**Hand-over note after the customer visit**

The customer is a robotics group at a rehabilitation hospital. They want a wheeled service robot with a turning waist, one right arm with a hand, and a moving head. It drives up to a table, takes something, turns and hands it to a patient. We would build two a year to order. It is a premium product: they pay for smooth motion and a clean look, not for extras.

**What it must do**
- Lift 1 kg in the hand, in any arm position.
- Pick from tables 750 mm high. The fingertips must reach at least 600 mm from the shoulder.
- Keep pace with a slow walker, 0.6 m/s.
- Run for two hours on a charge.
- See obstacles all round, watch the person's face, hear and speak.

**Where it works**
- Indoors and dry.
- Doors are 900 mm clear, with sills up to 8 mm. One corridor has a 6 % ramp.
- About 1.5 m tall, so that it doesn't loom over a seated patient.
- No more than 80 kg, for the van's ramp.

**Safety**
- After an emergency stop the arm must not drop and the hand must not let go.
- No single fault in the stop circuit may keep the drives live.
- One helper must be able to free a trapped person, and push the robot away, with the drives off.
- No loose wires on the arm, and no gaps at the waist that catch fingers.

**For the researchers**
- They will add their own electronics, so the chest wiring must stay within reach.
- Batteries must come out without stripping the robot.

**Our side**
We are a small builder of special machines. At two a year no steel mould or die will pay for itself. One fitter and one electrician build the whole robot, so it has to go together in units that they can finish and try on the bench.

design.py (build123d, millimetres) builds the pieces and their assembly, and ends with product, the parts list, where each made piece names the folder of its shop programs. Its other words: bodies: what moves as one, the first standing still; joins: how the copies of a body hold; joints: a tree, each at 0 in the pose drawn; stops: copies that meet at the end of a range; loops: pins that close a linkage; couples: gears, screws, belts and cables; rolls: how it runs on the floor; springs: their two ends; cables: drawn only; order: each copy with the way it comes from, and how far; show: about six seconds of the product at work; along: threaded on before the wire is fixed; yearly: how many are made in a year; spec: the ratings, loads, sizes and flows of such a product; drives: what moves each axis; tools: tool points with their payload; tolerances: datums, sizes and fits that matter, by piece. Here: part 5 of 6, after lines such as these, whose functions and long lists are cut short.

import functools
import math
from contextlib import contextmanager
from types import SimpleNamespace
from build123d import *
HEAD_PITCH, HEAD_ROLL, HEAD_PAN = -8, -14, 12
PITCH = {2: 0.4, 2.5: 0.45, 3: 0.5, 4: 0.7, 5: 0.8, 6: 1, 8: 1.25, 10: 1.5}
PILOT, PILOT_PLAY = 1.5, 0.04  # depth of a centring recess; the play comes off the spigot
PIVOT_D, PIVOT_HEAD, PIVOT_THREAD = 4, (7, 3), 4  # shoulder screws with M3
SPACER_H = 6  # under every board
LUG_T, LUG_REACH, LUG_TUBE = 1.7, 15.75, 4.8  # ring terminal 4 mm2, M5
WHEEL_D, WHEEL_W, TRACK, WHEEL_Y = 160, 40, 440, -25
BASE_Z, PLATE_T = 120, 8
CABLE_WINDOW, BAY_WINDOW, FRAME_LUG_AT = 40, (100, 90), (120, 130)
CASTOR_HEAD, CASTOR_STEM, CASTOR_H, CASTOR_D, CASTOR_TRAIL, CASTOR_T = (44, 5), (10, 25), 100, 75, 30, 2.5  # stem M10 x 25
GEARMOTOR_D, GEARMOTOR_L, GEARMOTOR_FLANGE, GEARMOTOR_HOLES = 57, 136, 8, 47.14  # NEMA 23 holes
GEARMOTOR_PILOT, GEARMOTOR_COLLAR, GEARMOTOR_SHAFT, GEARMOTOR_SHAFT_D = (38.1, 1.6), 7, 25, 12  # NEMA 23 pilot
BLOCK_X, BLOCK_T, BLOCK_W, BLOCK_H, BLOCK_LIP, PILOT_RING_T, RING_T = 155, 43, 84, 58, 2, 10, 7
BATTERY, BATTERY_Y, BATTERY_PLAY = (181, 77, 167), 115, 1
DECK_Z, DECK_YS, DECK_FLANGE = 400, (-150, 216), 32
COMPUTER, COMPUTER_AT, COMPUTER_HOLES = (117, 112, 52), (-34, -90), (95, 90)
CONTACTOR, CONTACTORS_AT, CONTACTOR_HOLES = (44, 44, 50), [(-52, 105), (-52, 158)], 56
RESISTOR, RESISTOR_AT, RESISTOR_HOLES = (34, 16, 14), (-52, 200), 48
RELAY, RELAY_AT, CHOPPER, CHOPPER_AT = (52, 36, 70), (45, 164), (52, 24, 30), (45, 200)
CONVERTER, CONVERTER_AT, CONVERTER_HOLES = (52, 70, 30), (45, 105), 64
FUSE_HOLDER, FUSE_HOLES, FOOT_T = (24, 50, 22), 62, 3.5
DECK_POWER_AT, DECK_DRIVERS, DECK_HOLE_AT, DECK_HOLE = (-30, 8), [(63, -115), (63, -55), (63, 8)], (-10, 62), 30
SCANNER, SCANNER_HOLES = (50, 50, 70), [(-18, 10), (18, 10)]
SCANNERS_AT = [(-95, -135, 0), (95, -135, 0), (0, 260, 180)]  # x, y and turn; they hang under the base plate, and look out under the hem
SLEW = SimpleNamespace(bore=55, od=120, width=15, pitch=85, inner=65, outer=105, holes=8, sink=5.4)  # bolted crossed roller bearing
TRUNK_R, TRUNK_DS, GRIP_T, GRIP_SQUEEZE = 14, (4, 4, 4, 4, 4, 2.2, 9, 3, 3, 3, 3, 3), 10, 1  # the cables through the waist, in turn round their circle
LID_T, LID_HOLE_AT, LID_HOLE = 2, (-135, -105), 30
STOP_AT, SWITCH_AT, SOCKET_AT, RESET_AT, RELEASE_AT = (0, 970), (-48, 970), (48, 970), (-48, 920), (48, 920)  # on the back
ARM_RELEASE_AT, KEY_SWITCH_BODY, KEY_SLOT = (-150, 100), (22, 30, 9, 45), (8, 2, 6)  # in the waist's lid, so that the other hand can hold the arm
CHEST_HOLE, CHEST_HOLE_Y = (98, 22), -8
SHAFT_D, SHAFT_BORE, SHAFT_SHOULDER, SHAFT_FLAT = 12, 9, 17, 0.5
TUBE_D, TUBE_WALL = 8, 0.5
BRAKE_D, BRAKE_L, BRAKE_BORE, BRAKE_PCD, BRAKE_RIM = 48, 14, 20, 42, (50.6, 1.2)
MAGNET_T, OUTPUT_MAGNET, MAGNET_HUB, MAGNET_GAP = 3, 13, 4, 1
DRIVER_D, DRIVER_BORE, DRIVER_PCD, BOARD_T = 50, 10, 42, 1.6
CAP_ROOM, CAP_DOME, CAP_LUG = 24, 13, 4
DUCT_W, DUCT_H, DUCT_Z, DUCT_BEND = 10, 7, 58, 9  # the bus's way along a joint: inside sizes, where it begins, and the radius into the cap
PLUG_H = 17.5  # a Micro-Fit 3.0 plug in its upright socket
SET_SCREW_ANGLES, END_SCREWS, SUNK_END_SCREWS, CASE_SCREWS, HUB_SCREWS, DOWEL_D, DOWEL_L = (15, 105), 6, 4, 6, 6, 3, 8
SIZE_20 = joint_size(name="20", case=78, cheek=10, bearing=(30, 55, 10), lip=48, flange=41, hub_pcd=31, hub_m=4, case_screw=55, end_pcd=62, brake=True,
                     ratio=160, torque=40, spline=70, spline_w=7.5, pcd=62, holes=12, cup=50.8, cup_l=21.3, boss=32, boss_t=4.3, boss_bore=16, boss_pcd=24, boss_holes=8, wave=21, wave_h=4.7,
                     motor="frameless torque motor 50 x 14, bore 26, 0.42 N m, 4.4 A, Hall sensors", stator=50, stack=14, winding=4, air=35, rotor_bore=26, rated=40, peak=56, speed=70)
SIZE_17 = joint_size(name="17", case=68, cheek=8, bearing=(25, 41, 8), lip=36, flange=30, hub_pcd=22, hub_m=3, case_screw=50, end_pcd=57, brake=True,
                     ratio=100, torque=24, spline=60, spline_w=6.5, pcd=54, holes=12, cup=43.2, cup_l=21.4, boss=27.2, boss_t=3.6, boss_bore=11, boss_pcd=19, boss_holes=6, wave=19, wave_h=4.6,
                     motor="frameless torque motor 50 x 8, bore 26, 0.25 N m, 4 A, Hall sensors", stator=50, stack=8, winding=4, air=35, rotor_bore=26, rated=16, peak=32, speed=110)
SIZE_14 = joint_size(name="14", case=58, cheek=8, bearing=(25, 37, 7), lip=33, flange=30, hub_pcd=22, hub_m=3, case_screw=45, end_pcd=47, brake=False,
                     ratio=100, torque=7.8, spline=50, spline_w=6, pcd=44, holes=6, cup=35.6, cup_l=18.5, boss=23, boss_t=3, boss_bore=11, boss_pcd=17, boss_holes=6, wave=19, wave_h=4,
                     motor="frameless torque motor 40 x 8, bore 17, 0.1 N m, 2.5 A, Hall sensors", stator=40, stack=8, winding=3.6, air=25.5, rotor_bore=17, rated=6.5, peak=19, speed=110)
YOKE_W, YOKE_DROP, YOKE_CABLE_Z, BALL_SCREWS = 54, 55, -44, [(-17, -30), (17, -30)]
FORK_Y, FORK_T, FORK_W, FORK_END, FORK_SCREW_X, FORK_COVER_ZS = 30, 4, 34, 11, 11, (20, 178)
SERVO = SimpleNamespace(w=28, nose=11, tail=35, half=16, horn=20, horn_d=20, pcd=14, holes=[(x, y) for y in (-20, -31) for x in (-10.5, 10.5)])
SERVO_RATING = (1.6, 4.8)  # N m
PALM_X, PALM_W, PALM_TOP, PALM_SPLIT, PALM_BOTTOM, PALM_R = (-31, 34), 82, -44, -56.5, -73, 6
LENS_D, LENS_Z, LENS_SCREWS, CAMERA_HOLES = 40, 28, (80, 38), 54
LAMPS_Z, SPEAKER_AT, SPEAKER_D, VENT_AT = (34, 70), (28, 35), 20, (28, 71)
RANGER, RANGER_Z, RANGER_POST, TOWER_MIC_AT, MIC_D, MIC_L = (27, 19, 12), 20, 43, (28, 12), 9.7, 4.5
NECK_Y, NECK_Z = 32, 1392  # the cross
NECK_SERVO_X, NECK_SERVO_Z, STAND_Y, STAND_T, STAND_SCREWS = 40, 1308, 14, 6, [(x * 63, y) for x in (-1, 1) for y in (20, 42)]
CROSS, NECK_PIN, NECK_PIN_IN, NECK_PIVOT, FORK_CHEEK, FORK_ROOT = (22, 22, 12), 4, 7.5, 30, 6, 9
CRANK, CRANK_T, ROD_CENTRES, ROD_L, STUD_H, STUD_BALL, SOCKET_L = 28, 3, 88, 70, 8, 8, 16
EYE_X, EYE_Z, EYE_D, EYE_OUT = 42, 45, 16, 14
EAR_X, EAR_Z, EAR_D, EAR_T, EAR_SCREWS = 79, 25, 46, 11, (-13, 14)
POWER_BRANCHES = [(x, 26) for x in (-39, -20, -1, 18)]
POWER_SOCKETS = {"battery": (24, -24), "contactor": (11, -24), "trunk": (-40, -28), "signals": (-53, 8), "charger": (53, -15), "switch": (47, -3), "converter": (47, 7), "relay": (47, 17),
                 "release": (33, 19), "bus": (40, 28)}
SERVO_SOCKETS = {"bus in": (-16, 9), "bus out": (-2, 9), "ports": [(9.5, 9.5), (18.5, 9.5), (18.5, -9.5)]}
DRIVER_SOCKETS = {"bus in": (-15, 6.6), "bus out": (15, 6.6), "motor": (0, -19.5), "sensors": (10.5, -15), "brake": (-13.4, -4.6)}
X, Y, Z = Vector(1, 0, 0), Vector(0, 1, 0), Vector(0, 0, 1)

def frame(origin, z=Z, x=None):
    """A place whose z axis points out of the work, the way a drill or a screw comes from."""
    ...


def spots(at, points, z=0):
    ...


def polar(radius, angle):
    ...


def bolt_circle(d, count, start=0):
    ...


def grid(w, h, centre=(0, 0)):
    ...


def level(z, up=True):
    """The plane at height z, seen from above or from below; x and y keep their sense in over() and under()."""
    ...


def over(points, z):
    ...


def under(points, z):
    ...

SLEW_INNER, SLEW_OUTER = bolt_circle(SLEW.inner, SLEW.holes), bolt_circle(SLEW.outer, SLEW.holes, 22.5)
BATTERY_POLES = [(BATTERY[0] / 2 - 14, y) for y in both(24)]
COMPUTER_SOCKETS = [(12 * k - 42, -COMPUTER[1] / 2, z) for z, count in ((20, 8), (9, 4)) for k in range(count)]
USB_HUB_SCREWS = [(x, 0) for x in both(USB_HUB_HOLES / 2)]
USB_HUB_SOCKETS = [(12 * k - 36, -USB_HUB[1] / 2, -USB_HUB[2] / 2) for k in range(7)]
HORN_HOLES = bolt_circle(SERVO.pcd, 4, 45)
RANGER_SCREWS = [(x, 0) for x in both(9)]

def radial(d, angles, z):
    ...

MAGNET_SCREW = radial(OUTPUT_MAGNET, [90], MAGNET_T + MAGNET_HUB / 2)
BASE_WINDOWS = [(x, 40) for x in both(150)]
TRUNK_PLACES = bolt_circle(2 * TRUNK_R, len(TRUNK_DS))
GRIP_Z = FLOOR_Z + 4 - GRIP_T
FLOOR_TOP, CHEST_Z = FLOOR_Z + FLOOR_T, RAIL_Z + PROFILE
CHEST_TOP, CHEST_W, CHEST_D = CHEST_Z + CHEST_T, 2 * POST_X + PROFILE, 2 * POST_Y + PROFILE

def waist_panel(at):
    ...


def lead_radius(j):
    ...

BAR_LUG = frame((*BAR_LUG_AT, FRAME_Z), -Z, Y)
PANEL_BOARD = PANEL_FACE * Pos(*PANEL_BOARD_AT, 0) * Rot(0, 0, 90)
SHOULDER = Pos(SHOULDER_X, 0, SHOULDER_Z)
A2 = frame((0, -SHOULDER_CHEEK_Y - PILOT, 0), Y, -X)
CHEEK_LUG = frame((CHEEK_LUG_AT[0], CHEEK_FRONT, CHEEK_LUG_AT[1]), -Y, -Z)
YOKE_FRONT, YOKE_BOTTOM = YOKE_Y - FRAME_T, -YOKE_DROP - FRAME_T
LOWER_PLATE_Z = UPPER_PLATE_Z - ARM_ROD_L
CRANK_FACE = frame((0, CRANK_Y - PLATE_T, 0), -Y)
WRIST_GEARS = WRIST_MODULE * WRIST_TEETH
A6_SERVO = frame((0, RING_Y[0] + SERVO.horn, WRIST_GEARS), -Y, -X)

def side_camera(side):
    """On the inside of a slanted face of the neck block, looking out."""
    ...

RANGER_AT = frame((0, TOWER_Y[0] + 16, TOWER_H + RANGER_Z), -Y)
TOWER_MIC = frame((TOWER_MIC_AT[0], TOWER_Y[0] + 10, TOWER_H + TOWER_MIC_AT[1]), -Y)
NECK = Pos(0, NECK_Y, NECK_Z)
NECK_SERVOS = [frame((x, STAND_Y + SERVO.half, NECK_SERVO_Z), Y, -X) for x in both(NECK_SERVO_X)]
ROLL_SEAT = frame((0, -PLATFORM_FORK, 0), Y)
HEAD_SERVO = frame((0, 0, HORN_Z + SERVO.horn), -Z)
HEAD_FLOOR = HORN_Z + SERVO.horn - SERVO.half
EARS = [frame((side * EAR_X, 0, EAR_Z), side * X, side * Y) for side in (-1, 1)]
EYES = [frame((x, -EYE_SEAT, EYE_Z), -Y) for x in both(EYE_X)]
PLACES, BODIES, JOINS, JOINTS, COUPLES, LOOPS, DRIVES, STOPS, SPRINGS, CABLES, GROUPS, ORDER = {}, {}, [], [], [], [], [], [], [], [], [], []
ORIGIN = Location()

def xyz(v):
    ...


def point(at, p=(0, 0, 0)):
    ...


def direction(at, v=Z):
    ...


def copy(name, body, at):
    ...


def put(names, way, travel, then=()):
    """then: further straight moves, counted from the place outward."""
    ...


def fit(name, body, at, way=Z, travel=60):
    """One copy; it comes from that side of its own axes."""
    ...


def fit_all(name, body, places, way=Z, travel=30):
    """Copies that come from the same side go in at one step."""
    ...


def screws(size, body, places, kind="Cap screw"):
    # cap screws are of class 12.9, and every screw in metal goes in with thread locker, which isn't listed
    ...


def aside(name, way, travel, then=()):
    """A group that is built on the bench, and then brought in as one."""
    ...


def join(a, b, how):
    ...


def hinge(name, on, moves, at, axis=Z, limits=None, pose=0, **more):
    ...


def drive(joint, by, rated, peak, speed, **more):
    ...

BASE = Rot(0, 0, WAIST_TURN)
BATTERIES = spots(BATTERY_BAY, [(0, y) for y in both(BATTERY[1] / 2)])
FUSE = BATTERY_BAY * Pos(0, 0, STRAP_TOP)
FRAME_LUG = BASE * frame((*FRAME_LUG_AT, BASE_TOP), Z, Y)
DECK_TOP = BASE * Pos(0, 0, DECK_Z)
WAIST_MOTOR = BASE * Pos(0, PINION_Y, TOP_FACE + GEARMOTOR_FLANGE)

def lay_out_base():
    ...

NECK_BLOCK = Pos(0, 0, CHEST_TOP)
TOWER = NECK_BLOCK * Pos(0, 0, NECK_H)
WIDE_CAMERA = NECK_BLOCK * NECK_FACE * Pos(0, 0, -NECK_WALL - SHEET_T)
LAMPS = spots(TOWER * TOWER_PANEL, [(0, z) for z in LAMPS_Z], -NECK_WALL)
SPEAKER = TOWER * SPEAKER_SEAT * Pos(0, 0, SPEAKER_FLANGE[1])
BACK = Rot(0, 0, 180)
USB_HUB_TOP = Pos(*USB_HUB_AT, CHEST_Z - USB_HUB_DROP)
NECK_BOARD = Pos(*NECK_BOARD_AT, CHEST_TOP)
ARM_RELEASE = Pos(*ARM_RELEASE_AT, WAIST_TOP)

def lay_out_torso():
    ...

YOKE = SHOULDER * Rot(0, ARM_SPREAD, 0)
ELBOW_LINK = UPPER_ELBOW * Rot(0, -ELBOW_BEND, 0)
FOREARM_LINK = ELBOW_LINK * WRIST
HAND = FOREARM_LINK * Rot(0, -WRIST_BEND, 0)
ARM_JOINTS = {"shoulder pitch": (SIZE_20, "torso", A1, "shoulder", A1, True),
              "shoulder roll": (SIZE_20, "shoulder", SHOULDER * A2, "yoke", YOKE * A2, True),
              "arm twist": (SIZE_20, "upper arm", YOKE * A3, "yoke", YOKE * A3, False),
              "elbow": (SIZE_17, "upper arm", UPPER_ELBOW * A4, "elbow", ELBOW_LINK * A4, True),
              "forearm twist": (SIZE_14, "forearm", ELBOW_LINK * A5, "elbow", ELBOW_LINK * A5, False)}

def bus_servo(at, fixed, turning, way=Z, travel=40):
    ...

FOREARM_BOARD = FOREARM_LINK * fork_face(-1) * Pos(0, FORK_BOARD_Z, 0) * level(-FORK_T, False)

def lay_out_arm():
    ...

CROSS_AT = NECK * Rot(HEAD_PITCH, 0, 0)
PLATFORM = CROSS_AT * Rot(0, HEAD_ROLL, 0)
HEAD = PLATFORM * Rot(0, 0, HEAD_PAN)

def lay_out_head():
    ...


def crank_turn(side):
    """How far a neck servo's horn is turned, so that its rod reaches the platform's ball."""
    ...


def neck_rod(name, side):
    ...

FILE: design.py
def lay_out_neck():
    with aside("neck stand", Z, 40):
        fit("Neck stand", "torso", ORIGIN)
        motors = [bus_servo((at, crank_turn(side)), "torso", name + " crank") for at, side, name in zip(NECK_SERVOS, (-1, 1), ("right", "left"))]
        screws("M2.5x12", "torso", [f for at in NECK_SERVOS for f in spots(at * level(-SERVO.half - STAND_T, False), [(x, -y) for x, y in SERVO.holes])])
    screws("M4x12", "torso", over(STAND_SCREWS, CHEST_TOP + STAND_T))
    cross = fit("Neck cross", "neck cross", CROSS_AT)
    join(fit_all("Dowel 4x14", "neck cross", [CROSS_AT * frame((side * (CROSS[0] / 2 - NECK_PIN_IN), 0, 0), side * X) for side in (-1, 1)], Z, 24), cross, "press")
    with aside("head", direction(PLATFORM), 150):
        lay_out_head()
    fit("Shoulder screw 4x30", "neck platform", PLATFORM * ROLL_SEAT, Z, 110)  # straight in through the nape; with it and the rods off, the head lifts away
    hinge("head pitch", "torso", "neck cross", NECK, X, (-30, 30), HEAD_PITCH)
    hinge("head roll", "neck cross", "neck platform", CROSS_AT, Y, (-20, 20), HEAD_ROLL)
    neck_rod("right", -1)
    neck_rod("left", 1)
    drive("head pitch", motors[0], *SERVO_RATING, 90, **{"with": "head roll"})
    drive("head roll", motors[1], *SERVO_RATING, 90, **{"with": "head pitch"})


def lay_out():
    lay_out_base()
    lay_out_torso()
    lay_out_arm()
    lay_out_neck()
    lay_cables()


# ================================================================ cables: each runs along straight lines between its corners, and takes them in arcs
BLACK_CABLE, GREY_CABLE, RED_WIRE, BLUE_WIRE = "black rubber", "#b4b8bc plastic", "#a83228 plastic", "#3a4a9a plastic"
YELLOW_WIRE, BROWN_WIRE, ORANGE_WIRE, VIOLET_WIRE, PINK_WIRE = "#b8a868 plastic", "#7a4630 plastic", "#b87850 plastic", "#8478a8 plastic", "#a88890 plastic"
PAIR, PHASES, SERVO_BUS, SERVO_LEAD = (RED_WIRE, BLACK_CABLE), (RED_WIRE, YELLOW_WIRE, BLUE_WIRE), (RED_WIRE, BLACK_CABLE, GREY_CABLE, YELLOW_WIRE), (BROWN_WIRE, RED_WIRE, ORANGE_WIRE)
# diameters
BATTERY_LEAD, TRUNK_CABLE, MOTOR_CABLE, SUPPLY_CABLE = 4.5, 9, 6, 4  # 4 mm2; 2 x 2.5 mm2 with four signal cores; 3 x 0.75 mm2; 2 x 0.75 mm2 in FEP, with the signal cores where the bus runs
USB_CABLE, SIGNAL_CABLE, HALL_CABLE = 3, 3, 1.5  # signal cores have 0.2 mm2, and 0.08 mm2 where they end in a JST SH plug
BUS_CORE, WIRE, FINE_WIRE, BRAKE_WIRE = 1.6, 1.1, 0.8, 0.6  # single cores of 0.75, 0.33, 0.2 and 0.08 mm2, in FEP
# The arm's bus: 24 V and 0 V twice; in the grooves between them the RS-485 pair, the hand's supply and the brakes' release.
ARM_BUS = [(d, BLACK_CABLE, at) for d, start, across in ((BUS_CORE, 45, 2.3), (FINE_WIRE, 0, 3.5)) for at in bolt_circle(across, 4, start)]
SOCKET_H = 7  # above a board
PORT_PITCH, LAMP_TAGS = 2, 7  # JST PH
COIL_RS, COIL_ZS, COIL_CORNERS, TRUNK_TOP = (48, 36), (520, 690), 16, 820  # the trunk's loose turns lie in two layers
HARNESS_PLUGS = [Pos(-19, -60, 1032) * Rot(0, -2, 0), Pos(17, -60, 1043) * Rot(0, 10, 0)]
PLUG_ENDS = (-20, 26)


def via(body, at, *corners):
    return [(body, point(at, corner)) for corner in corners]


def stations(runs, apart):
    """Where the arcs begin and end: body, place and direction."""
    bodies, corners = zip(*[corner for run in runs for corner in run])
    legs = [b - a for a, b in zip(corners, corners[1:])]
    needs = [0, *(math.tan(math.radians(a.get_angle(b)) / 2) for a, b in zip(legs, legs[1:])), 0]
    radii = [leg.length * (1 if bodies[k] == bodies[k + 1] else 0.5) / (needs[k] + needs[k + 1] + 1e-6) for k, leg in enumerate(legs)]
    setbacks = [0, *(need * min(a, b) for need, a, b in zip(needs[1:], radii, radii[1:])), 0]
    found = []
    for k, along in enumerate(leg.normalized() for leg in legs):
        for n, way in ((k, 1), (k + 1, -1)):
            station = bodies[n], corners[n] + along * way * setbacks[n], along
            if not found or (found[-1][1] - station[1]).length > apart:
                found.append(station)
            elif n == len(legs):
                found[-1] = station
    return found


def lay(d, finish, way):
    CABLES.append({"d": d, "finish": finish, "through": [[body, [round(c, 2) + 0.0 for c in at], [round(c, 4) + 0.0 for c in along]] for body, at, along in way]})


def cable(d, finish, *runs):
    lay(d, finish, stations(runs, d))


def bundle(cores, *runs):
    """Single cores side by side; each has its diameter, its finish and its place across the way."""
    way = stations(runs, 2 * cores[0][0])
    sides = [Plane((0, 0, 0), z_dir=way[0][2]).x_dir]
    for (*_, a), (*_, b) in zip(way, way[1:]):
        sides.append(sides[-1] - (a + b) * sides[-1].dot(b) / (1 + a.dot(b)))
    for d, finish, (u, v) in cores:
        lay(d, finish, [(body, at + side * u + along.cross(side) * v, along) for (body, at, along), side in zip(way, sides)])


def wires(d, finishes, *runs):
    count = len(finishes)
    bundle([(d, finish, at) for finish, at in zip(finishes, bolt_circle(d / math.sin(math.pi / count), count))], *runs)


def socket(body, at, place, rise, height=SOCKET_H):
    """Out of a socket on the board that stands at that place."""
    top = SPACER_H + BOARD_T + height
    return via(body, at, (*place, top), (*place, top + rise))


def plug(body, at, place, rise):
    """Out of a Micro-Fit socket: straight through its plug, and only then into a bend."""
    return socket(body, at, place, PLUG_H - SOCKET_H) + socket(body, at, place, rise, PLUG_H)[1:]


def back(run):
    return run[::-1]


def on_base(*corners):
    return via("base", BASE, *corners)


def on_torso(*corners):
    return via("torso", ORIGIN, *corners)


def on_deck(place, rise, height=SOCKET_H):
    return socket("base", DECK_TOP * Pos(*DECK_POWER_AT), place, rise, height)


def from_computer(k, out, top):
    x, y, z = COMPUTER_SOCKETS[k]
    return via("base", DECK_TOP * Pos(*COMPUTER_AT), (x, y + 4, z), (x, y - out, z), (x, y - out, top))


def from_hub(k, out, z=0):
    x, y, low = USB_HUB_SOCKETS[k]
    return via("torso", USB_HUB_TOP, (x, y + 4, low + z), (x, y - out, low + z))

def trunk(k, run, top=0):
    """From the end of that run in three loose turns round the waist's axis, which open and close by half a turn with it; then through its bore and a notch of the grip."""
    radius, angle, (low, high) = COIL_RS[k % 2], k * 360 / len(TRUNK_DS), COIL_ZS
    coil = [Vector(*polar(radius * math.sqrt(2), angle + 90 * n), low + (high - low) * n / (COIL_CORNERS - 1)) for n in range(COIL_CORNERS)]
    first = min(range(4), key=lambda n: (coil[n] - run[-1][1]).get_angle(coil[n + 1] - coil[n]))
    return run + via("base", ORIGIN, *coil[first:], (*TRUNK_PLACES[k], high + 15)) + on_torso(*[(*TRUNK_PLACES[k], z) for z in (GRIP_Z - 4, GRIP_Z + GRIP_T + 4, TRUNK_TOP + top)])


def from_unit(at, size, pole, rise):
    """Up from the left (-1) or the right (1) terminal of a unit on the deck."""
    return via("base", DECK_TOP * Pos(*at, size[2] + 6), (12 * pole, 0, 0), (12 * pole, 0, rise))


def from_side(at, size, side, y, z, out):
    """Out of the small terminals in its left or right side."""
    return via("base", DECK_TOP * Pos(*at), *[(side * (size[0] / 2 + x), y, z) for x in (0, out)])


def from_relay(x, y, rise):
    return via("base", DECK_TOP * Pos(*RELAY_AT, RELAY[2]), (x, y, 0), (x, y, rise))


def from_lug(body, at, out):
    return via(body, at, *[(LUG_REACH + x, 0, LUG_TUBE / 2) for x in (0, out)])


def through_chest(x, row, low, high):
    """Up through the slot of the chest plate, in its front (-1) or back (1) row."""
    return on_torso(*[(x, CHEST_HOLE_Y + 5 * row, CHEST_Z + z) for z in (-low, high)])


def lay_supply_cables():
    poles = [[(x + at.X, y + at.Y, at.Z + BATTERY[2] - 4) for x, y in BATTERY_POLES] for at in ((BASE.inverse() * battery).position for battery in BATTERIES)]
    (plus, link_a), (link_b, minus) = poles
    up = lambda p, rise: [p, (p[0], p[1], p[2] + rise)]
    fuse_z, (hole_x, hole_y) = FUSE.position.Z + FUSE_HOLDER[2] + 6, DECK_HOLE_AT
    x, y = POWER_SOCKETS["battery"]
    cable(BATTERY_LEAD, BLUE_WIRE, on_base(*up(link_a, 20), *back(up(link_b, 20))))
    cable(BATTERY_LEAD, RED_WIRE, on_base(*up(plus, 75), *back(up((0, BATTERY_Y - 12, fuse_z), 30))))
    cable(BATTERY_LEAD, RED_WIRE, on_base(*up((0, BATTERY_Y + 12, fuse_z), 20), (hole_x - 5, hole_y, 375), (hole_x - 5, hole_y, 460)), back(on_deck((x, y - 3.6), 38, 15)))
    cable(BATTERY_LEAD, BLACK_CABLE, on_base(*up(minus, 65), (hole_x + 5, hole_y, 365), (hole_x + 5, hole_y, 448)), back(on_deck((x, y + 3.6), 26, 15)))
    cable(BATTERY_LEAD, BLACK_CABLE, on_base(*[(x, minus[1], minus[2] - 4) for x in (minus[0] + 6, FRAME_LUG_AT[0])], (FRAME_LUG_AT[0], 180, 200)), back(from_lug("base", FRAME_LUG, 34)))  # to the frame
    converter = DECK_TOP * Pos(*CONVERTER_AT, CONVERTER[2] + 6)
    cable(SUPPLY_CABLE, BLACK_CABLE, on_deck(POWER_SOCKETS["converter"], 45), back(from_unit(CONVERTER_AT, CONVERTER, -1, 25)))
    cable(SUPPLY_CABLE, BLACK_CABLE, via("base", converter, (13.5, -2, 0), (13.5, -2, 55)), back(from_computer(7, 25, 90)))
    cable(SIGNAL_CABLE, GREY_CABLE, on_deck(POWER_SOCKETS["bus"], 70), back(from_computer(6, 25, 85)))

    # the drives' rail over both contactors; the chopper and the precharge resistor hang on its last branch
    x, y = POWER_SOCKETS["contactor"]
    first, second = CONTACTORS_AT
    cable(BATTERY_LEAD, RED_WIRE, on_deck((x, y - 3.6), 65, 15), back(from_unit(first, CONTACTOR, 1, 30)))
    cable(BATTERY_LEAD, RED_WIRE, from_unit(first, CONTACTOR, -1, 22), back(from_unit(second, CONTACTOR, -1, 22)))
    cable(BATTERY_LEAD, RED_WIRE, on_deck((x, y + 3.6), 53, 15), on_base((-22, 100, 485)), back(from_unit(second, CONTACTOR, 1, 30)))
    x, y = POWER_BRANCHES[3]
    for pole, finish in zip((-1, 1), PAIR):
        cable(BUS_CORE, finish, plug("base", DECK_TOP * Pos(*DECK_POWER_AT), (x - 4.5, y + 1.5 * pole), 22 + 2 * pole), on_base((8 + 2 * pole, 85, 450), (8 + 2 * pole, 192 + 2 * pole, 450)), back(from_unit(CHOPPER_AT, CHOPPER, pole, 16 + 2 * pole)))
    cable(BUS_CORE, RED_WIRE, from_unit(RESISTOR_AT, RESISTOR, 1, 24), via("base", DECK_TOP * Pos(*CHOPPER_AT, CHOPPER[2] + 6), (-14, 2, 10), (-14, 2, 0)))

    # the safety relay: its supply, the precharge, the rail for the coils, each contactor's coil and mirror contact, and its signal to the computer
    cable(SUPPLY_CABLE, BLACK_CABLE, on_deck(POWER_SOCKETS["relay"], 78), back(from_unit(RELAY_AT, RELAY, -1, 18)))
    cable(BUS_CORE, RED_WIRE, from_side(RELAY_AT, RELAY, -1, 12, 58, 25), on_base((-64, 194, 458)), from_unit(RESISTOR_AT, RESISTOR, -1, 20)[:1])
    cable(BUS_CORE, RED_WIRE, from_unit(RELAY_AT, RELAY, 1, 12), via("base", DECK_TOP * Pos(*CHOPPER_AT, CHOPPER[2] + 6), (-10, 2, 52), (-10, 2, 0)))
    for at, y in zip(CONTACTORS_AT, (-10, 4)):
        cable(SIGNAL_CABLE, GREY_CABLE, from_side(RELAY_AT, RELAY, -1, y, 40, 16), back(from_side(at, CONTACTOR, 1, 0, 25, 16)))
    cable(SIGNAL_CABLE, GREY_CABLE, from_side(RELAY_AT, RELAY, 1, 0, 58, 20), on_base((90, -172, 462)), back(from_computer(11, 25, 52)))


def lay_base_cables():
    # the scanners: round the base plate's nose, and through its window
    for k, (x, y, turn) in enumerate(SCANNERS_AT):
        face, z = y - SCANNER[1] / 2, BASE_Z - 15
        way = [(x, y - 68, z), (1.25 * x, y - 68, z + 5), (1.25 * x, y - 68, 170)] if not turn else [(x, 140, z), (-160, 135, z), (-157, 32, z), (-157, 32, 250), (-70, -30, 300)]
        cable(USB_CABLE, BLACK_CABLE, on_base((x, face, z), *way), back(from_computer(8 + k, 25, -60)))

    # from the power board to each driver, and from there to its gear motor: phases, Hall sensors, brake and encoder
    drivers = [DECK_TOP * Pos(*centre) for centre in DECK_DRIVERS]
    for branch, at, rise in zip(POWER_BRANCHES, drivers, (52, 42, 20)):
        cable(SUPPLY_CABLE, GREY_CABLE, plug("base", DECK_TOP * Pos(*DECK_POWER_AT), branch, rise), back(plug("base", at, DRIVER_SOCKETS["bus in"], rise)))
    for which, d, by in (("motor", MOTOR_CABLE, 0), ("sensors", SIGNAL_CABLE, -5), ("brake", SIGNAL_CABLE, 5), ("bus out", SIGNAL_CABLE, -9)):
        for at, side, rise in ((drivers[0], -1, 85), (drivers[1], 1, 55)):
            x, y = BASE_WINDOWS[side > 0]
            start, x, y, z = side * (BLOCK_X - GEARMOTOR_L + 21 + by), x - side * by, y - by, WHEEL_D / 2 + by
            motor = via("swing axle", BASE, (start, WHEEL_Y + math.sqrt(25 ** 2 - by ** 2), z), (start, y, z))
            cable(d, BLACK_CABLE, motor, on_base((x, y, z), (x, y, BASE_Z - 3), (x, y, 300), (side * (135 - by), -60 - by, DECK_Z + 15 + rise + 2 * by)), back(socket("base", at, DRIVER_SOCKETS[which], rise + 2 * by)))
        cable(d, BLACK_CABLE, via("base", WAIST_MOTOR, *[(-1.5 * by, 0, -GEARMOTOR_L - z) for z in (0, 40)]), on_base((80 - by, 55, 545 + by)), back(socket("base", drivers[2], DRIVER_SOCKETS[which], 75)))

    # the trunk, to the shoulder's board and to the controls on the back
    x, y = LID_HOLE_AT
    cable(TRUNK_CABLE, BLACK_CABLE, trunk(6, on_deck(POWER_SOCKETS["trunk"], 75, 15), 30), on_torso((-55, y - 6, 880), (x + 6, y + 3, 900)), back(socket("torso", PANEL_BOARD, POWER_SOCKETS["trunk"], 31, 15)))
    for body, at in (("base", DECK_TOP * Pos(*DECK_POWER_AT)), ("torso", PANEL_BOARD)):
        wires(FINE_WIRE, SERVO_BUS, socket(body, at, POWER_SOCKETS["signals"], 18), socket(body, at, POWER_SOCKETS["trunk"], 10, 15)[1:])  # its signal cores, where they leave the jacket
    controls = [(2, on_deck(POWER_SOCKETS["switch"], 85), SWITCH_AT, 40), (3, from_relay(-12, 11, 30), STOP_AT, 45), (4, on_deck(POWER_SOCKETS["charger"], 85), SOCKET_AT, 20),
                (10, from_relay(12, 11, 30), RESET_AT, 32), (11, on_deck(POWER_SOCKETS["release"], 85), RELEASE_AT, KEY_SWITCH_BODY[3])]
    for k, run, at, behind in controls:
        cable(TRUNK_DS[k], BLACK_CABLE, trunk(k, run, 20), via("torso", BACK * waist_panel(at), (0, 0, -85), (0, 0, -behind)))
    cable(SIGNAL_CABLE, BLACK_CABLE, socket("torso", PANEL_BOARD, POWER_SOCKETS["release"], 30), on_torso(*[(x - 5, y + 5, z) for z in (1070, 1020, 985, 925)]),
          via("torso", ARM_RELEASE, (0, 0, -80), (0, 0, -KEY_SWITCH_BODY[3])))
    first, second = (via("torso", at, *[(0, 0, z) for z in (PLUG_ENDS[0] - 40, *PLUG_ENDS, PLUG_ENDS[1] + 40)]) for at in HARNESS_PLUGS)
    cable(SUPPLY_CABLE, BLACK_CABLE, plug("torso", PANEL_BOARD, POWER_BRANCHES[2], 18), on_torso((-245, -88, 1088), (-243, -95, 1045), (x - 35, y - 8, 1060), (x - 6, y - 3, 1028), (x - 6, y - 3, 985), (x + 25, y - 18, 950), (-30, y, 935)), first[:2])
    cable(SUPPLY_CABLE, YELLOW_WIRE, first[2:], on_torso((-35, -50, 1150)), through_chest(-39, -1, 20, 25), on_torso((-72, -8, 1250), (-72, 79, 1266)), back(plug("torso", NECK_BOARD, SERVO_SOCKETS["bus in"], 16)))
    cable(SUPPLY_CABLE, BROWN_WIRE, trunk(1, via("base", DECK_TOP * Pos(*CONVERTER_AT, CONVERTER[2] + 6), (10.5, 2, 0), (10.5, 2, 70)), 40), second[:2])
    cable(SUPPLY_CABLE, BROWN_WIRE, second[2:], on_torso((13, -50, 1178)), back(from_hub(3, 40)))
    cable(SUPPLY_CABLE, GREY_CABLE, trunk(0, from_computer(4, 25, 110), 40), on_torso((36, -62, 1000), (27, -55, 1178)), back(from_hub(4, 40)))
    put([copy("Harness plug", "torso", at) for at in HARNESS_PLUGS], -Y, 60)


def joint_leads(name):
    """Inside a joint, from the motor and the brake round the driver's edge to their sockets."""
    j, body, at, *_ = ARM_JOINTS[name]
    low, r, edge, top, card = j.end_z - 3, lead_radius(j), DRIVER_D / 2 + 2, j.board_z + BOARD_T, at * Pos(0, 0, j.guide_z)
    out = [(0, -r - 2, j.brake_z + 0.5)] if j.brake else [(0, -r, j.guide_z + 2.5), (*polar(edge + 1, 255), j.guide_z + 2.5)]
    wires(WIRE if j.brake else FINE_WIRE, PHASES, via(body, at, (0, 2 - r, low), *out, (*polar(edge + j.brake, 240), top - 2), (*polar(edge - 1, 236), top + PLUG_H + 6)), back(plug(body, card, DRIVER_SOCKETS["motor"], 6)))
    out = [(1.8, -r - 1.2, j.brake_z), (1.8, -r - 1.5, j.brake_z + 5)] if j.brake else [(1.8, -r, j.guide_z + 2.5), (*polar(edge + 1, 290), j.guide_z + 2.5)]
    cable(HALL_CABLE, GREY_CABLE, via(body, at, (1.8, 2 - r, low), *out, (*polar(edge + 1.5, 300), top - 2), (*polar(edge + 1.5, 302), top + 12)), back(socket(body, card, DRIVER_SOCKETS["sensors"], 8, 4)))
    if j.brake:
        wires(BRAKE_WIRE, PAIR, via(body, at, (*polar(BRAKE_D / 2, 190), j.back_z - 4), (*polar(edge + 1, 190), j.back_z - 4), (*polar(edge + 1, 190), top + 10)), back(socket(body, card, DRIVER_SOCKETS["brake"], 6, 4)))


def joint_socket(name, which, rise):
    j, body, at, *_ = ARM_JOINTS[name]
    return plug(body, at * Pos(0, 0, j.guide_z), DRIVER_SOCKETS[which], rise)


def through_joint(name, which, out):
    """From a socket of the joint's driver through its cable tube, and so far out of the plate on its hub. The cores are threaded with their contacts on, and then pushed into their plug."""
    j, body, at, output, *_ = ARM_JOINTS[name]
    face = j.hub_z + PILOT - j.cheek
    return joint_socket(name, which, 8) + via(body, at, (0, 0, j.board_z + BOARD_T + PLUG_H + 8)) + via(output, at, (0, 0, face + 2), (0, 0, face - out))


def into_cap(name, lead):
    """From so far ahead of the duct of a joint's cap, through it, to the driver."""
    j, body, at, *_ = ARM_JOINTS[name]
    return via(body, at, *[(-(j.case + DUCT_H) / 2, 0, z) for z in (DUCT_Z - lead, DUCT_Z, j.cap_z)]) + back(joint_socket(name, "bus in", CAP_ROOM - PLUG_H))


def lay_arm_cables():
    for name in ARM_JOINTS:
        joint_leads(name)
    bundle(ARM_BUS, plug("torso", PANEL_BOARD, POWER_BRANCHES[3], 12), on_torso((-195, -74, 1176)), into_cap("shoulder pitch", 25))
    bundle(ARM_BUS, through_joint("shoulder pitch", "bus out", 10), into_cap("shoulder roll", DUCT_Z + A2.position.Y))
    bundle(ARM_BUS, through_joint("shoulder roll", "bus out", 10), via("yoke", YOKE, *[(0, YOKE_FRONT - y, YOKE_CABLE_Z) for y in (9, 0)]), back(through_joint("arm twist", "bus in", -YOKE_CABLE_Z - YOKE_DROP + 20)))
    bundle(ARM_BUS, joint_socket("arm twist", "bus out", 10), via("upper arm", YOKE, (10, 4, LOWER_PLATE_Z)), into_cap("elbow", 24))
    bundle(ARM_BUS, through_joint("elbow", "bus out", 12), via("elbow", ELBOW_LINK * CRANK_FACE, (*polar(18, 225), 12), (*polar(27, 225), -4), (*polar(48, 225), -5)),
           via("elbow", ELBOW_LINK, (-44, -20, -37)), back(through_joint("forearm twist", "bus in", 9)))
    # the earth lead of the arm
    cable(SUPPLY_CABLE, GREY_CABLE, from_lug("shoulder", SHOULDER * CHEEK_LUG, 10), via("shoulder", SHOULDER, (59, -70, -62), (57, -76, -105)), on_torso((-252, -70, 975), (-200, -45, 880), (-200, 60, 925)), back(from_lug("torso", BAR_LUG, 28)))

    # forearm and hand
    at, servo_z = FOREARM_LINK, WRIST_GEARS + SERVO.tail
    bundle(ARM_BUS[3:7], joint_socket("forearm twist", "bus out", 15), back(plug("forearm", FOREARM_BOARD, SERVO_SOCKETS["bus in"], 18)))
    wires(WIRE, SERVO_BUS, socket("forearm", FOREARM_BOARD, SERVO_SOCKETS["bus out"], 12), via("forearm", at * A6_SERVO, (2, 3 - SERVO.tail, 0)))
    def lane(x, across, u):
        """Past the servo, and over the end of the wrist's pin, where a bend takes no length; then in a bow, which the side bend draws out, into the cuff."""
        y = FORK_Y + FORK_T + 1.5
        return (via("forearm", at, (x, 20, servo_z + 12), (x, 24, 23), (x, y, 12), (across, y, 6)) + via("wrist ring", HAND, (across, y, -15), (across, 25, -18))
                + via("hand", HAND, (x, 24, -30), (u, 25, PALM_TOP + 3), (u, 0, PALM_TOP + 3)))
    wires(FINE_WIRE, SERVO_BUS, via("forearm", at * A6_SERVO, (-2, 3 - SERVO.tail, 0), (-2, -SERVO.tail - 12, 0)), lane(-19, -3.3, -3), via("hand", HAND, (-3, 0, 3 - SERVO.tail)))
    ways = [(-16.5, -1.1, -0.5, (7, -4.5), (-1.3, -4.5)), (16.5, 1.1, 2, (8.5, 4.5), (-1.3, 4.5)), (19, 3.3, 4.5, (12, 2), (12, -6.4))]
    for place, (*way, turn, end) in zip(SERVO_SOCKETS["ports"], ways):
        wires(FINE_WIRE, SERVO_LEAD, socket("forearm", FOREARM_BOARD, place, 14), lane(*way), via("hand", HAND, (way[2], 0, PALM_TOP - 5), (*turn, PALM_SPLIT + 1), (*end, PALM_SPLIT + 1)))


def into_head(k, x):
    """In front of the neck, and through the floor of the head."""
    u, v = polar(6, 72 * k + 18)
    return on_torso((x, -12, NECK_Z - 70)) + via("head", HEAD, (u, v - 40, -10), (u, v - 34, HEAD_FLOOR - 5), (u, v - 34, HEAD_FLOOR + 10 + 2 * k))


def lay_head_cables():
    right, left = (lambda x, out, at=at: via("torso", at, (x, 3 - SERVO.tail, 0), (x, -SERVO.tail - out, 0)) for at in NECK_SERVOS)
    wires(WIRE, SERVO_BUS, socket("torso", NECK_BOARD, SERVO_SOCKETS["bus out"], 14), back(right(2, 22)))
    wires(WIRE, SERVO_BUS, right(-2, 30), on_torso((-30, 58, 1243), (30, 58, 1243)), back(left(2, 30)))
    wires(WIRE, SERVO_BUS, left(-2, 18), on_torso((68, 25, 1258), (66, -6, 1290)), into_head(0, 20), via("head", HEAD, (28, -20, 42), (28, 52, 43), (0, 52, 43)), via("head", HEAD * HEAD_SERVO, (0, 3 - SERVO.tail, 0)))

    # cameras and loudspeaker, to the computer
    for k, (eye, side, low, finish) in enumerate(zip(EYES, (-1, 1), (-4, 3), (VIOLET_WIRE, ORANGE_WIRE))):
        x = -18 + 8 * k
        cable(USB_CABLE, finish, trunk(7 + k, from_computer(k, 25, 110), 60), on_torso((low - 2, -58, 990), (low + 2, -58, 1060), (low - 3, -50, 1140)), through_chest(x, -1, 25, 60), into_head(2 + 2 * k, x),
              via("head", HEAD, (side * 18, -20, 48), (side * EYE_X, -18, EYE_Z)), via("head", HEAD * eye, (0, 0, -12)))
    cable(USB_CABLE, PINK_WIRE, trunk(9, from_computer(2, 25, 100), 60), on_torso((10, -48, 990), (6, -45, 1130)), through_chest(0, -1, 25, 9), on_torso((0, CHEST_HOLE_Y - 5, CHEST_TOP + LENS_Z)), via("torso", WIDE_CAMERA, (0, 0, -20)))
    wires(WIRE, (PINK_WIRE, ORANGE_WIRE), trunk(5, from_computer(3, 25, 120), 80), on_torso((55, -20, 990), (64, -30, 1085), (38, -30, 1170)), through_chest(42, -1, 15, 62 + SPEAKER_AT[1]), via("torso", SPEAKER, (0, 0, -30), (0, 0, -4)))

    # side cameras and microphones, to the hub
    for side, k in ((-1, 0), (1, 5)):
        x = 32 * side
        cable(USB_CABLE, BLACK_CABLE, from_hub(k, 30), through_chest(x, -1, 30, 6 + LENS_Z), via("torso", NECK_BLOCK * side_camera(side), (0, 0, -30), (0, 0, -6)))
    for k, (ear, side) in enumerate(zip(EARS, (-1, 1))):
        x = -12 + 12 * k
        wires(FINE_WIRE, (GREY_CABLE, BLACK_CABLE), from_hub(k + 1, 30), through_chest(x, 1, 30, 60), into_head(1 + 2 * k, x), via("head", HEAD, (side * 40, -8, 36)), via("head", HEAD * ear, (0, 0, -15), (0, 0, EAR_T - 3 - MIC_L)))
    wires(FINE_WIRE, (GREY_CABLE, BLACK_CABLE), from_hub(6, 30), through_chest(34, 1, 30, 60), via("torso", TOWER * TOWER_MIC, (4, -20, -35), (0, 0, -25), (0, 0, -MIC_L)))

    # lamps and range sensor, to the neck's board
    for k, (lamp, (x, y)) in enumerate(zip(LAMPS, SERVO_SOCKETS["ports"])):
        for finish, side, pin in zip(PAIR, (1, -1), (0, -PORT_PITCH)):
            cable(FINE_WIRE, finish, socket("torso", NECK_BOARD, (x + pin, y), 14 - 3 * k + side * 0.7), on_torso((74 + 3 * k + side * 0.7, 70, 1252 - 3 * k + side), (74 + 3 * k + side * 0.7, -15, 1285 + 8 * k + side)),
                  via("torso", lamp, (side * LAMP_TAGS / 2, 0, -25 - side), (side * LAMP_TAGS / 2, 0, -10)))
    wires(FINE_WIRE, SERVO_LEAD, socket("torso", NECK_BOARD, SERVO_SOCKETS["ports"][2], 8), on_torso((80, 70, 1246), (80, -15, 1301)), via("torso", TOWER * RANGER_AT, (34, -8, -26), (28, 7, 6), (RANGER[0] / 2, 6, 6)))


def lay_cables():
    lay_supply_cables()
    lay_base_cables()
    lay_arm_cables()
    lay_head_cables()


# ================================================================ what the pieces are
ALUMINIUM, SHEET, EXTRUSION, STAINLESS, NYLON = "aluminium 6061-T6", "aluminium 5052-H32", "aluminium 6063-T6", "stainless steel 303", "PA12"
BRIGHT, BLACK_ANODISED, WHITE_PAINT, WHITE, WHITE_RUBBER, BLACK = "aluminium", "black anodised", "#f2f2f4 paint", "#eeeeea plastic", "#eeeeea paint", "#161618 plastic"
GEARMOTOR = "brushless planetary gear motor 24 V 100 W, 25 to 1, 8 N m, with brake, Hall sensors and battery-free multi-turn absolute encoder (RS-485), NEMA 23 flange"
DRIVE_WHEEL = "polyurethane drive wheel 160 x 40, bore 15 with keyway, aluminium centre, 150 kg"
CASTOR = "swivel castor, stem or bolt hole 75 x 25, M10 x 25, 60 kg"
SLEW_BEARING = "crossed roller bearing with mounting holes 55 x 120 x 15, sealed"
BRAKE = "slim spring-applied brake 0.6 N m, 24 V 6 W, bore 12, 48 x 14"
BUS_SERVO = "bus servo 24 V (18 to 32 V) 1 A, 4.8 N m, RS-485, with horn and idler"
MICRO_SERVO = "coreless micro servo 7.4 V 0.9 A, 0.6 N m, 320 degrees, steel gears, with pinion of 12 teeth, module 0.8"
BALL_LINK = "ball link M3, ball 8"
STOP_BUTTON = "emergency stop button 22 mm with one-piece body, 40 mm head, 2 NC 24 V 3 A"
MAIN_SWITCH = "latching push switch 22 mm, 24 V DC 16 A"
KEY_SWITCH = "key switch 22 mm with one-piece body, spring return, 1 NO, 24 V 3 A, each with a key of its own"
PUSH_BUTTON = "momentary push button 19 mm, 1 NO, 24 V 5 A"
CHARGING_SOCKET = "circular connector GX16, 2 poles, 7 A"


def reducer(j):
    return f"strain wave reducer, cup component set {j.name}, {j.ratio} to 1, {j.torque} N m"


def roller_bearing(j):
    return "crossed roller bearing {} x {} x {}, sealed".format(*j.bearing)


def threads(places, d, depth, pitch=None, male=False):
    return [{"male": male, "d": d, "pitch": pitch or PITCH[d], "from": xyz(at.position), "to": xyz(point(at, (0, 0, -depth)))} for at in places]


def set_screw_threads(j):
    return threads(radial(j.wave, SET_SCREW_ANGLES, j.spline_w + j.wave_h / 2), 3, (j.wave - SHAFT_D) / 2)


def made(material, finish, **more):
    return {"material": material, "finish": finish, **more}


def bought(what, material=None, finish=None, grams=None, **more):
    return {"bought": what, **{key: value for key, value in dict(material=material, finish=finish, grams=grams).items() if value}, **more}


MADE = {
    "Skirt half": made("ABS", WHITE_PAINT),
    "Lower rib": made(NYLON, WHITE),
    "Upper rib": made(NYLON, WHITE),
    "Right skirt lid": made(NYLON, BLACK),
    "Left skirt lid": made(NYLON, BLACK),
    "Right seam strip": made(NYLON, WHITE),
    "Left seam strip": made(NYLON, WHITE),
    "Base plate": made("mild steel S235", "zinc steel"),
    "Castor block": made(ALUMINIUM, BRIGHT),
    "Swing plate": made("mild steel S235", "black paint"),
    "Hanger": made(ALUMINIUM, BRIGHT),
    "Hanger bush": made("phosphor bronze", "bronze"),
    "Spring post": made(ALUMINIUM, BRIGHT),
    "Swing spring": made("spring steel", "blackened steel"),
    "Wheel block": made(ALUMINIUM, BLACK_ANODISED),
    "Spacer ring": made(ALUMINIUM, BRIGHT),
    "Pilot ring": made(ALUMINIUM, BRIGHT),
    "Axle": made("steel C45", "blackened steel"),
    "Column": made(EXTRUSION, BRIGHT),
    "Battery tray": made(SHEET, BRIGHT),
    "Battery strap": made(SHEET, BRIGHT),
    "Battery post": made(ALUMINIUM, BRIGHT),
    "Deck": made(SHEET, BRIGHT),
    "Top plate": made(ALUMINIUM, BRIGHT),
    "Waist wheel": made("aluminium 7075-T6", BRIGHT),
    "Waist pinion": made("steel C45", "blackened steel"),
    "Cable grip": made("rubber", "black rubber"),
    "Gear guard": made(NYLON, BLACK),
    "Floor plate": made(ALUMINIUM, BRIGHT),
    "Post": made(EXTRUSION, BRIGHT),
    "Rail": made(EXTRUSION, BRIGHT),
    "Side bracket": made(SHEET, BRIGHT),
    "Waist lid": made(SHEET, WHITE_PAINT),
    "Waist front cover": made("ABS", WHITE_PAINT),
    "Waist back cover": made("ABS", WHITE_PAINT),
    "Chest plate": made(ALUMINIUM, BRIGHT),
    "Cover bracket": made(SHEET, BRIGHT),
    "Shoulder cover": made(NYLON, WHITE_PAINT),
    "Gear case 20": made(ALUMINIUM, BLACK_ANODISED),
    "Output hub 20": made("aluminium 7075-T6", BRIGHT),
    "Clamp disc 20": made("aluminium 7075-T6", BRIGHT),
    "Motor case 20": made(ALUMINIUM, BLACK_ANODISED),
    "End plate 20": made(ALUMINIUM, BLACK_ANODISED),
    "Rotor shaft 20": made(STAINLESS, "stainless steel"),
    "Cable tube 20": made("stainless steel 304", "stainless steel"),
    "Joint cap 20": made(NYLON, BLACK),
    "Gear case 17": made(ALUMINIUM, BLACK_ANODISED),
    "Output hub 17": made("aluminium 7075-T6", BRIGHT),
    "Clamp disc 17": made("aluminium 7075-T6", BRIGHT),
    "Motor case 17": made(ALUMINIUM, BLACK_ANODISED),
    "End plate 17": made(ALUMINIUM, BLACK_ANODISED),
    "Rotor shaft 17": made(STAINLESS, "stainless steel"),
    "Cable tube 17": made("stainless steel 304", "stainless steel"),
    "Joint cap 17": made(NYLON, BLACK),
    "Gear case 14": made(ALUMINIUM, BLACK_ANODISED),
    "Output hub 14": made("aluminium 7075-T6", BRIGHT),
    "Clamp disc 14": made("aluminium 7075-T6", BRIGHT),
    "Motor case 14": made(ALUMINIUM, BLACK_ANODISED),
    "End plate 14": made(ALUMINIUM, BLACK_ANODISED),
    "Rotor shaft 14": made(STAINLESS, "stainless steel"),
    "Cable tube 14": made("stainless steel 304", "stainless steel"),
    "Tube guide": made(ALUMINIUM, BRIGHT),
    "Driver board": made("FR4", "green plastic"),
    "Power board": made("FR4", "#1c241e plastic"),
    "Servo board": made("FR4", "green plastic"),
    "Root plate": made(ALUMINIUM, BLACK_ANODISED),
    "Frame bar": made(ALUMINIUM, BLACK_ANODISED),
    "Shoulder plate": made(ALUMINIUM, BLACK_ANODISED),
    "Board panel": made(ALUMINIUM, BLACK_ANODISED),
    "Shoulder foot": made(ALUMINIUM, BLACK_ANODISED),
    "Shoulder cheek": made(ALUMINIUM, BLACK_ANODISED),
    "Yoke cheek": made(ALUMINIUM, BLACK_ANODISED),
    "Yoke foot": made(ALUMINIUM, BLACK_ANODISED),
    "Upper arm plate": made(ALUMINIUM, BLACK_ANODISED),
    "Lower arm plate": made(ALUMINIUM, BLACK_ANODISED),
    "Elbow cheek": made(ALUMINIUM, BLACK_ANODISED),
    "Forearm cheek": made(ALUMINIUM, BLACK_ANODISED),
    "Forearm foot": made(ALUMINIUM, BLACK_ANODISED),
    "Forearm collar": made(ALUMINIUM, BLACK_ANODISED),
    "Fork plate": made(ALUMINIUM, BLACK_ANODISED),
    "Shoulder cowl": made(NYLON, BLACK),
    "Shoulder ball": made(NYLON, BLACK),
    "Arm sleeve": made(NYLON, BLACK),
    "Elbow dome": made(NYLON, BLACK),
    "Elbow cap": made(NYLON, BLACK),
    "Elbow wedge": made(NYLON, BLACK),
    "Forearm cover": made(NYLON, BLACK),
    "Wrist guard": made(NYLON, BLACK),
    "Cuff": made(NYLON, BLACK),
    "Arm rod": made(ALUMINIUM, BRIGHT),
    "Wrist bush": made("phosphor bronze", "bronze"),
    "Wrist gear": made("aluminium 7075-T6", BLACK_ANODISED),
    "Wrist ring": made(ALUMINIUM, BRIGHT),
    "Camera plate": made(ALUMINIUM, BRIGHT),
    "Neck cross": made(ALUMINIUM, BRIGHT),
    "Neck crank": made(ALUMINIUM, BRIGHT),
    "Finger link": made(ALUMINIUM, BRIGHT),
    "Finger sector": made("aluminium 7075-T6", BRIGHT),
    "Phalanx": made(NYLON, WHITE_RUBBER),
    "Index phalanx": made(NYLON, WHITE_RUBBER),
    "Little phalanx": made(NYLON, WHITE_RUBBER),
    "Fingertip": made(NYLON, WHITE_RUBBER),
    "Thumb": made(NYLON, WHITE_RUBBER),
    "Palm back": made(NYLON, WHITE),
    "Knuckle block": made(NYLON, WHITE),
    "Neck block": made(NYLON, WHITE),
    "Sensor tower": made(NYLON, WHITE),
    "Neck stand": made(NYLON, WHITE),
    "Neck platform": made(NYLON, WHITE),
    "Head jaw": made(NYLON, WHITE),
    "Head dome": made(NYLON, WHITE),
    "Ear": made(NYLON, WHITE),
}
BOUGHT = {
    "Gearmotor": bought(GEARMOTOR, "steel", "black paint", 1500),
    "Gearmotor shaft": bought(GEARMOTOR, "steel", "steel", 45, threads=threads([level(GEARMOTOR_SHAFT)], 5, 12)),
    "Motor key": bought("parallel key DIN 6885 form A, 4 x 4 x 14", "steel", "steel", 1.7),
    "Axle key": bought("parallel key DIN 6885 form A, 5 x 5 x 25", "steel", "steel", 4.7),
    "Wheel bearing outer ring": bought("BEARING 6004"),
    "Wheel bearing inner ring": bought("BEARING 6004"),
    "Circlip": bought("shaft circlip DIN 471 20 x 1.2, groove 19 x 1.3", "spring steel", "blackened steel", 1.3, flexible=True),
    "Wheel centre": bought(DRIVE_WHEEL, "aluminium", "aluminium", 560),
    "Wheel tread": bought(DRIVE_WHEEL, "polyurethane", "black rubber", 260),
    "End washer": bought("penny washer M5, 20 x 1.5, zinc steel", "steel", "zinc steel", 3.4),
    "Castor plate": bought(CASTOR, "zinc steel", "zinc steel", 63, threads=threads([level(CASTOR_STEM[1])], *CASTOR_STEM, male=True)),
    "Castor fork": bought(CASTOR, "zinc steel", "zinc steel", 118),
    "Castor wheel": bought(CASTOR, "rubber", "black rubber", 101),
    "Battery": bought("sealed lead battery 12 V 20 Ah, 181 x 77 x 167", "ABS", BLACK, 6300),
    "Fuse holder": bought("bolt-down fuse holder with fuse 32 V 30 A", "PA6", BLACK, 45),
    "Contactor": bought("DC contactor 24 V coil with suppressor, 50 A, with mirror contact", "PA6", BLACK, 190),
    "Precharge resistor": bought("aluminium-housed resistor 5.1 ohm 25 W", "aluminium", "aluminium", 16),
    "Safety relay": bought("safety relay 24 V 2 W, two channels, monitored reset, feedback loop, three outputs 6 A delayed 0.5 s, signal output", "PA6", "yellow plastic", 130),
    "Brake chopper": bought("brake chopper with its resistor, threshold 31 V, 300 W for a second, 10 W", "aluminium", "aluminium", 60),
    "Converter": bought("DC converter 24 V to 12 V, 10 A", "aluminium", "aluminium", 190),
    "Computer": bought("fanless computer 12 V 40 W, with wireless link, RS-485 and inertial unit", "aluminium", "dark grey paint", 900, threads=threads(under(grid(*COMPUTER_HOLES), 0), 3, 7)),
    "Laser scanner": bought("laser scanner 5 V 2.5 W, 240 degrees, USB, 50 x 50 x 70", "PC", BLACK, 160, threads=threads(under(SCANNER_HOLES, 0), 3, 7)),
    "Hammer nut": bought("hammer nut for profile 30, slot 8, M6, steel", "steel", "zinc steel", 3.2, threads=threads([level(1.6)], 6, 5.8)),
    "Waist bearing outer ring": bought(SLEW_BEARING, "bearing steel", "steel", 620),
    "Waist bearing inner ring": bought(SLEW_BEARING, "bearing steel", "steel", 380, threads=threads(over(SLEW_INNER, SLEW.width), 5, SLEW.width)),
    "Insert M4": bought("INSERT M4x8"),
    "Insert M3": bought("INSERT M3x4"),
    "Washer M8": bought("ISO7089 M8"),
    "Nut M3": bought("ISO4032 M3"),
    "Ring terminal": bought("bare ring terminal 4 mm2, M5", "copper, tinned", "tin", 1.5),
    "Battery foam": bought("self-adhesive foam tape 40 x 3", "foam", "black rubber", 2),
    "Plate grommet": bought("rubber grommet for a 40 mm hole, 40 x 32, 8 mm panel", "rubber", "black rubber", 9),
    "Deck grommet": bought("rubber grommet for a 30 mm hole, 30 x 22, 4 mm panel", "rubber", "black rubber", 5),
    "Lid grommet": bought("rubber grommet for a 30 mm hole, 30 x 22, 2 mm panel", "rubber", "black rubber", 4.2),
    "Slot grommet": bought("rubber grommet strip for a 6 mm panel, cut to length", "rubber", "light grey rubber", 8),
    "Board spacer": bought("round spacer M3 x 6, bore 3.2, outside 6, nylon", "PA6", WHITE, 0.14),
    "Hub spacer": bought("aluminium round spacer M3 x 20, plain, outside 6", "aluminium", "aluminium", 1.1),
    "Servo spacer": bought("aluminium round spacer M2.5 x 16, plain, outside 5", "aluminium", "aluminium", 0.6),
    "Fork spacer": bought("aluminium round spacer M2.5 x 12, plain, outside 5", "aluminium", "aluminium", 0.45),

    "Idler shim": bought("shim ring DIN 988 17 x 24 x 0.3, stainless steel", "stainless steel", "stainless steel", 0.5),
    "Cable bush": bought("nylon cable bush 7 x 9 x 6.5", "PA6", BLACK, 0.2),
    "Grease plug": bought("NBR rubber plug 4 x 5", "rubber NBR", "black rubber", 0.1),
    "Link pin": bought("headed dowel pin 2 h6 x 18, ground stainless steel", "stainless steel", "stainless steel", 0.5),
    "Shoulder screw 4x20": bought("shoulder screw 4 x 20, M3, stainless steel", "stainless steel", "stainless steel", 3, threads=threads([ORIGIN], 3, PIVOT_THREAD, male=True)),
    "Shoulder screw 4x30": bought("shoulder screw 4 x 30, M3, stainless steel", "stainless steel", "stainless steel", 3.9, threads=threads([ORIGIN], 3, PIVOT_THREAD, male=True)),
    "USB hub": bought("USB hub with three microphone inputs, 12 V 5 W", "ABS", BLACK, 110, threads=threads(over(USB_HUB_SCREWS, 0), 3, 10)),
    "Stop button": bought(STOP_BUTTON, "PA6", "yellow plastic", 42, threads=threads([ORIGIN], 22, 13, 1.5, True)),
    "Stop button head": bought(STOP_BUTTON, "PA6", "red plastic", 14),
    "Stop button nut": bought(STOP_BUTTON, "PA6", BLACK, 4, threads=threads([level(4)], 22, 4, 1.5)),
    "Main switch": bought(MAIN_SWITCH, "stainless steel", "stainless steel", 34, threads=threads([ORIGIN], 22, 13, 1, True)),
    "Main switch nut": bought(MAIN_SWITCH, "brass", "nickel", 7, threads=threads([level(4)], 22, 4, 1)),
    "Push button": bought(PUSH_BUTTON, "stainless steel", "stainless steel", 22, threads=threads([ORIGIN], 19, 13, 1, True)),
    "Push button nut": bought(PUSH_BUTTON, "brass", "nickel", 5, threads=threads([level(4)], 19, 4, 1)),
    "Key switch": bought(KEY_SWITCH, "zinc", "nickel", 56, threads=threads([ORIGIN], 22, 13, 1, True)),
    "Key switch nut": bought(KEY_SWITCH, "brass", "nickel", 7, threads=threads([level(4)], 22, 4, 1)),
    "Charging socket": bought(CHARGING_SOCKET, "zinc", "nickel", 12, threads=threads([ORIGIN], 16, 13, 1, True)),
    "Charging socket nut": bought(CHARGING_SOCKET, "brass", "nickel", 4, threads=threads([level(4)], 16, 4, 1)),
    "Rotor bearing outer ring": bought("BEARING 6802"),
    "Rotor bearing inner ring": bought("BEARING 6802"),
    "Tube bearing outer ring": bought("BEARING 688"),
    "Tube bearing inner ring": bought("BEARING 688"),
    "Wave washer": bought("wave washer for a 24 mm bearing seat, 23.6 x 18.6 x 0.3, 2.1 high, 55 N at 1.2", "spring steel", "blackened steel", 0.4, flexible=True),
    "Brake": bought(BRAKE, "steel", "blackened steel", 125),
    "Brake disc": bought(BRAKE, "steel", "steel", 20),
    "Rotor seal": bought("lip sealing ring G 15 x 21 x 3, NBR on a steel ring", "rubber NBR", "black rubber", 1),
    "Tube seal": bought("lip sealing ring G 8 x 12 x 3, NBR on a steel ring", "rubber NBR", "black rubber", 0.3),
    "Output magnet": bought("encoder ring magnet 13 x 8 x 3 on a brass hub, magnetised across", "brass and neodymium", "nickel", 4.6, threads=threads(MAGNET_SCREW, 2, (OUTPUT_MAGNET - TUBE_D) / 2)),
    "Circular spline 20": bought(reducer(SIZE_20), "cast iron", "grey steel", 130),
    "Flexspline 20": bought(reducer(SIZE_20), "alloy steel", "steel", 56),
    "Wave generator 20": bought(reducer(SIZE_20), "bearing steel", "steel", 84, threads=set_screw_threads(SIZE_20)),
    "Stator 20": bought(SIZE_20.motor, "laminated silicon steel", "steel", 69),
    "Windings 20": bought(SIZE_20.motor, "copper, potted", "copper", 43),
    "Rotor 20": bought(SIZE_20.motor, "steel ring with neodymium magnets", "nickel", 49),
    "Output bearing 20 outer ring": bought(roller_bearing(SIZE_20), "bearing steel", "steel", 71),
    "Output bearing 20 inner ring": bought(roller_bearing(SIZE_20), "bearing steel", "steel", 49),
    "Circular spline 17": bought(reducer(SIZE_17), "cast iron", "grey steel", 75),
    "Flexspline 17": bought(reducer(SIZE_17), "alloy steel", "steel", 30),
    "Wave generator 17": bought(reducer(SIZE_17), "bearing steel", "steel", 45, threads=set_screw_threads(SIZE_17)),
    "Stator 17": bought(SIZE_17.motor, "laminated silicon steel", "steel", 40),
    "Windings 17": bought(SIZE_17.motor, "copper, potted", "copper", 43),
    "Rotor 17": bought(SIZE_17.motor, "steel ring with neodymium magnets", "nickel", 33),
    "Output bearing 17 outer ring": bought(roller_bearing(SIZE_17), "bearing steel", "steel", 24),
    "Output bearing 17 inner ring": bought(roller_bearing(SIZE_17), "bearing steel", "steel", 16),
    "Circular spline 14": bought(reducer(SIZE_14), "cast iron", "grey steel", 45),
    "Flexspline 14": bought(reducer(SIZE_14), "alloy steel", "steel", 18),
    "Wave generator 14": bought(reducer(SIZE_14), "bearing steel", "steel", 27, threads=set_screw_threads(SIZE_14)),
    "Stator 14": bought(SIZE_14.motor, "laminated silicon steel", "steel", 30),
    "Windings 14": bought(SIZE_14.motor, "copper, potted", "copper", 30),
    "Rotor 14": bought(SIZE_14.motor, "steel ring with neodymium magnets", "nickel", 22),
    "Output bearing 14 outer ring": bought(roller_bearing(SIZE_14), "bearing steel", "steel", 16),
    "Output bearing 14 inner ring": bought(roller_bearing(SIZE_14), "bearing steel", "steel", 10),
    "Bus servo": bought(BUS_SERVO, "PA6-GF30", BLACK, 70, threads=threads(over(SERVO.holes, SERVO.half) + under(SERVO.holes, -SERVO.half), 2.5, 7)),
    "Bus servo horn": bought(BUS_SERVO, "aluminium", "aluminium", 12, threads=threads(over(HORN_HOLES, SERVO.horn) + under(HORN_HOLES, -SERVO.horn), 2.5, 3.9)),
    "Micro servo": bought(MICRO_SERVO, "aluminium", BLACK_ANODISED, 18),
    "Micro servo pinion": bought(MICRO_SERVO, "steel", "steel", 2.6),
    "Ball stud": bought(BALL_LINK, "steel", "zinc steel", 2.6, threads=threads([ORIGIN], 3, 4, male=True)),
    "Ball socket": bought(BALL_LINK, "PA6", WHITE, 0.8, threads=threads([level(SOCKET_L)], 3, 8)),
    "Neck rod": bought("ROD M3x70"),
    "Wide camera": bought("wide-angle USB camera 5 V 1 W, lens 40", "ABS", BLACK, 60),
    "Side camera": bought("bullet USB camera 20 mm, 5 V 1 W", "ABS", BLACK, 14),
    "Eye camera": bought("bullet USB camera 16 mm, 5 V 1 W", "ABS", BLACK, 9),
    "Range sensor": bought("infrared range sensor 7.4 V 0.2 W", "ABS", "dark grey plastic", 8, threads=threads(under(RANGER_SCREWS, 0), 3, 6)),
    "Microphone": bought("electret microphone 9.7 x 4.5", "aluminium", "dark grey paint", 0.7),
    "Loudspeaker": bought("loudspeaker 20 mm on a square flange 26 x 26, 8 ohm 0.5 W", "steel", "light grey plastic", 3.5),
    "Lamp": bought("panel LED lamp 10 mm with resistor, white, 7.4 V 0.1 W", "PC", "clear", 2),
    "Harness plug": bought("wire-to-wire plug and socket, 6 poles, 9 A", "PA6", "#e8e0c8 plastic", 7),
    "Button screw M3x6": bought("ISO7380 M3x6"),
    "Button screw M3x8": bought("ISO7380 M3x8"),
    "Button screw M3x10": bought("ISO7380 M3x10"),
    "Button screw M3x12": bought("ISO7380 M3x12"),
    "Button screw M4x6": bought("ISO7380 M4x6"),
    "Button screw M4x8": bought("ISO7380 M4x8"),
    "Button screw M4x10": bought("ISO7380 M4x10"),
    "Cap screw M2.5x6": bought("ISO4762 M2.5x6"),
    "Cap screw M2.5x8": bought("ISO4762 M2.5x8"),
    "Cap screw M2.5x10": bought("ISO4762 M2.5x10"),
    "Cap screw M2.5x12": bought("ISO4762 M2.5x12"),
    "Cap screw M2.5x20": bought("ISO4762 M2.5x20"),
    "Cap screw M2.5x25": bought("ISO4762 M2.5x25"),
    "Cap screw M3x8": bought("ISO4762 M3x8"),
    "Cap screw M3x10": bought("ISO4762 M3x10"),
    "Cap screw M3x12": bought("ISO4762 M3x12"),
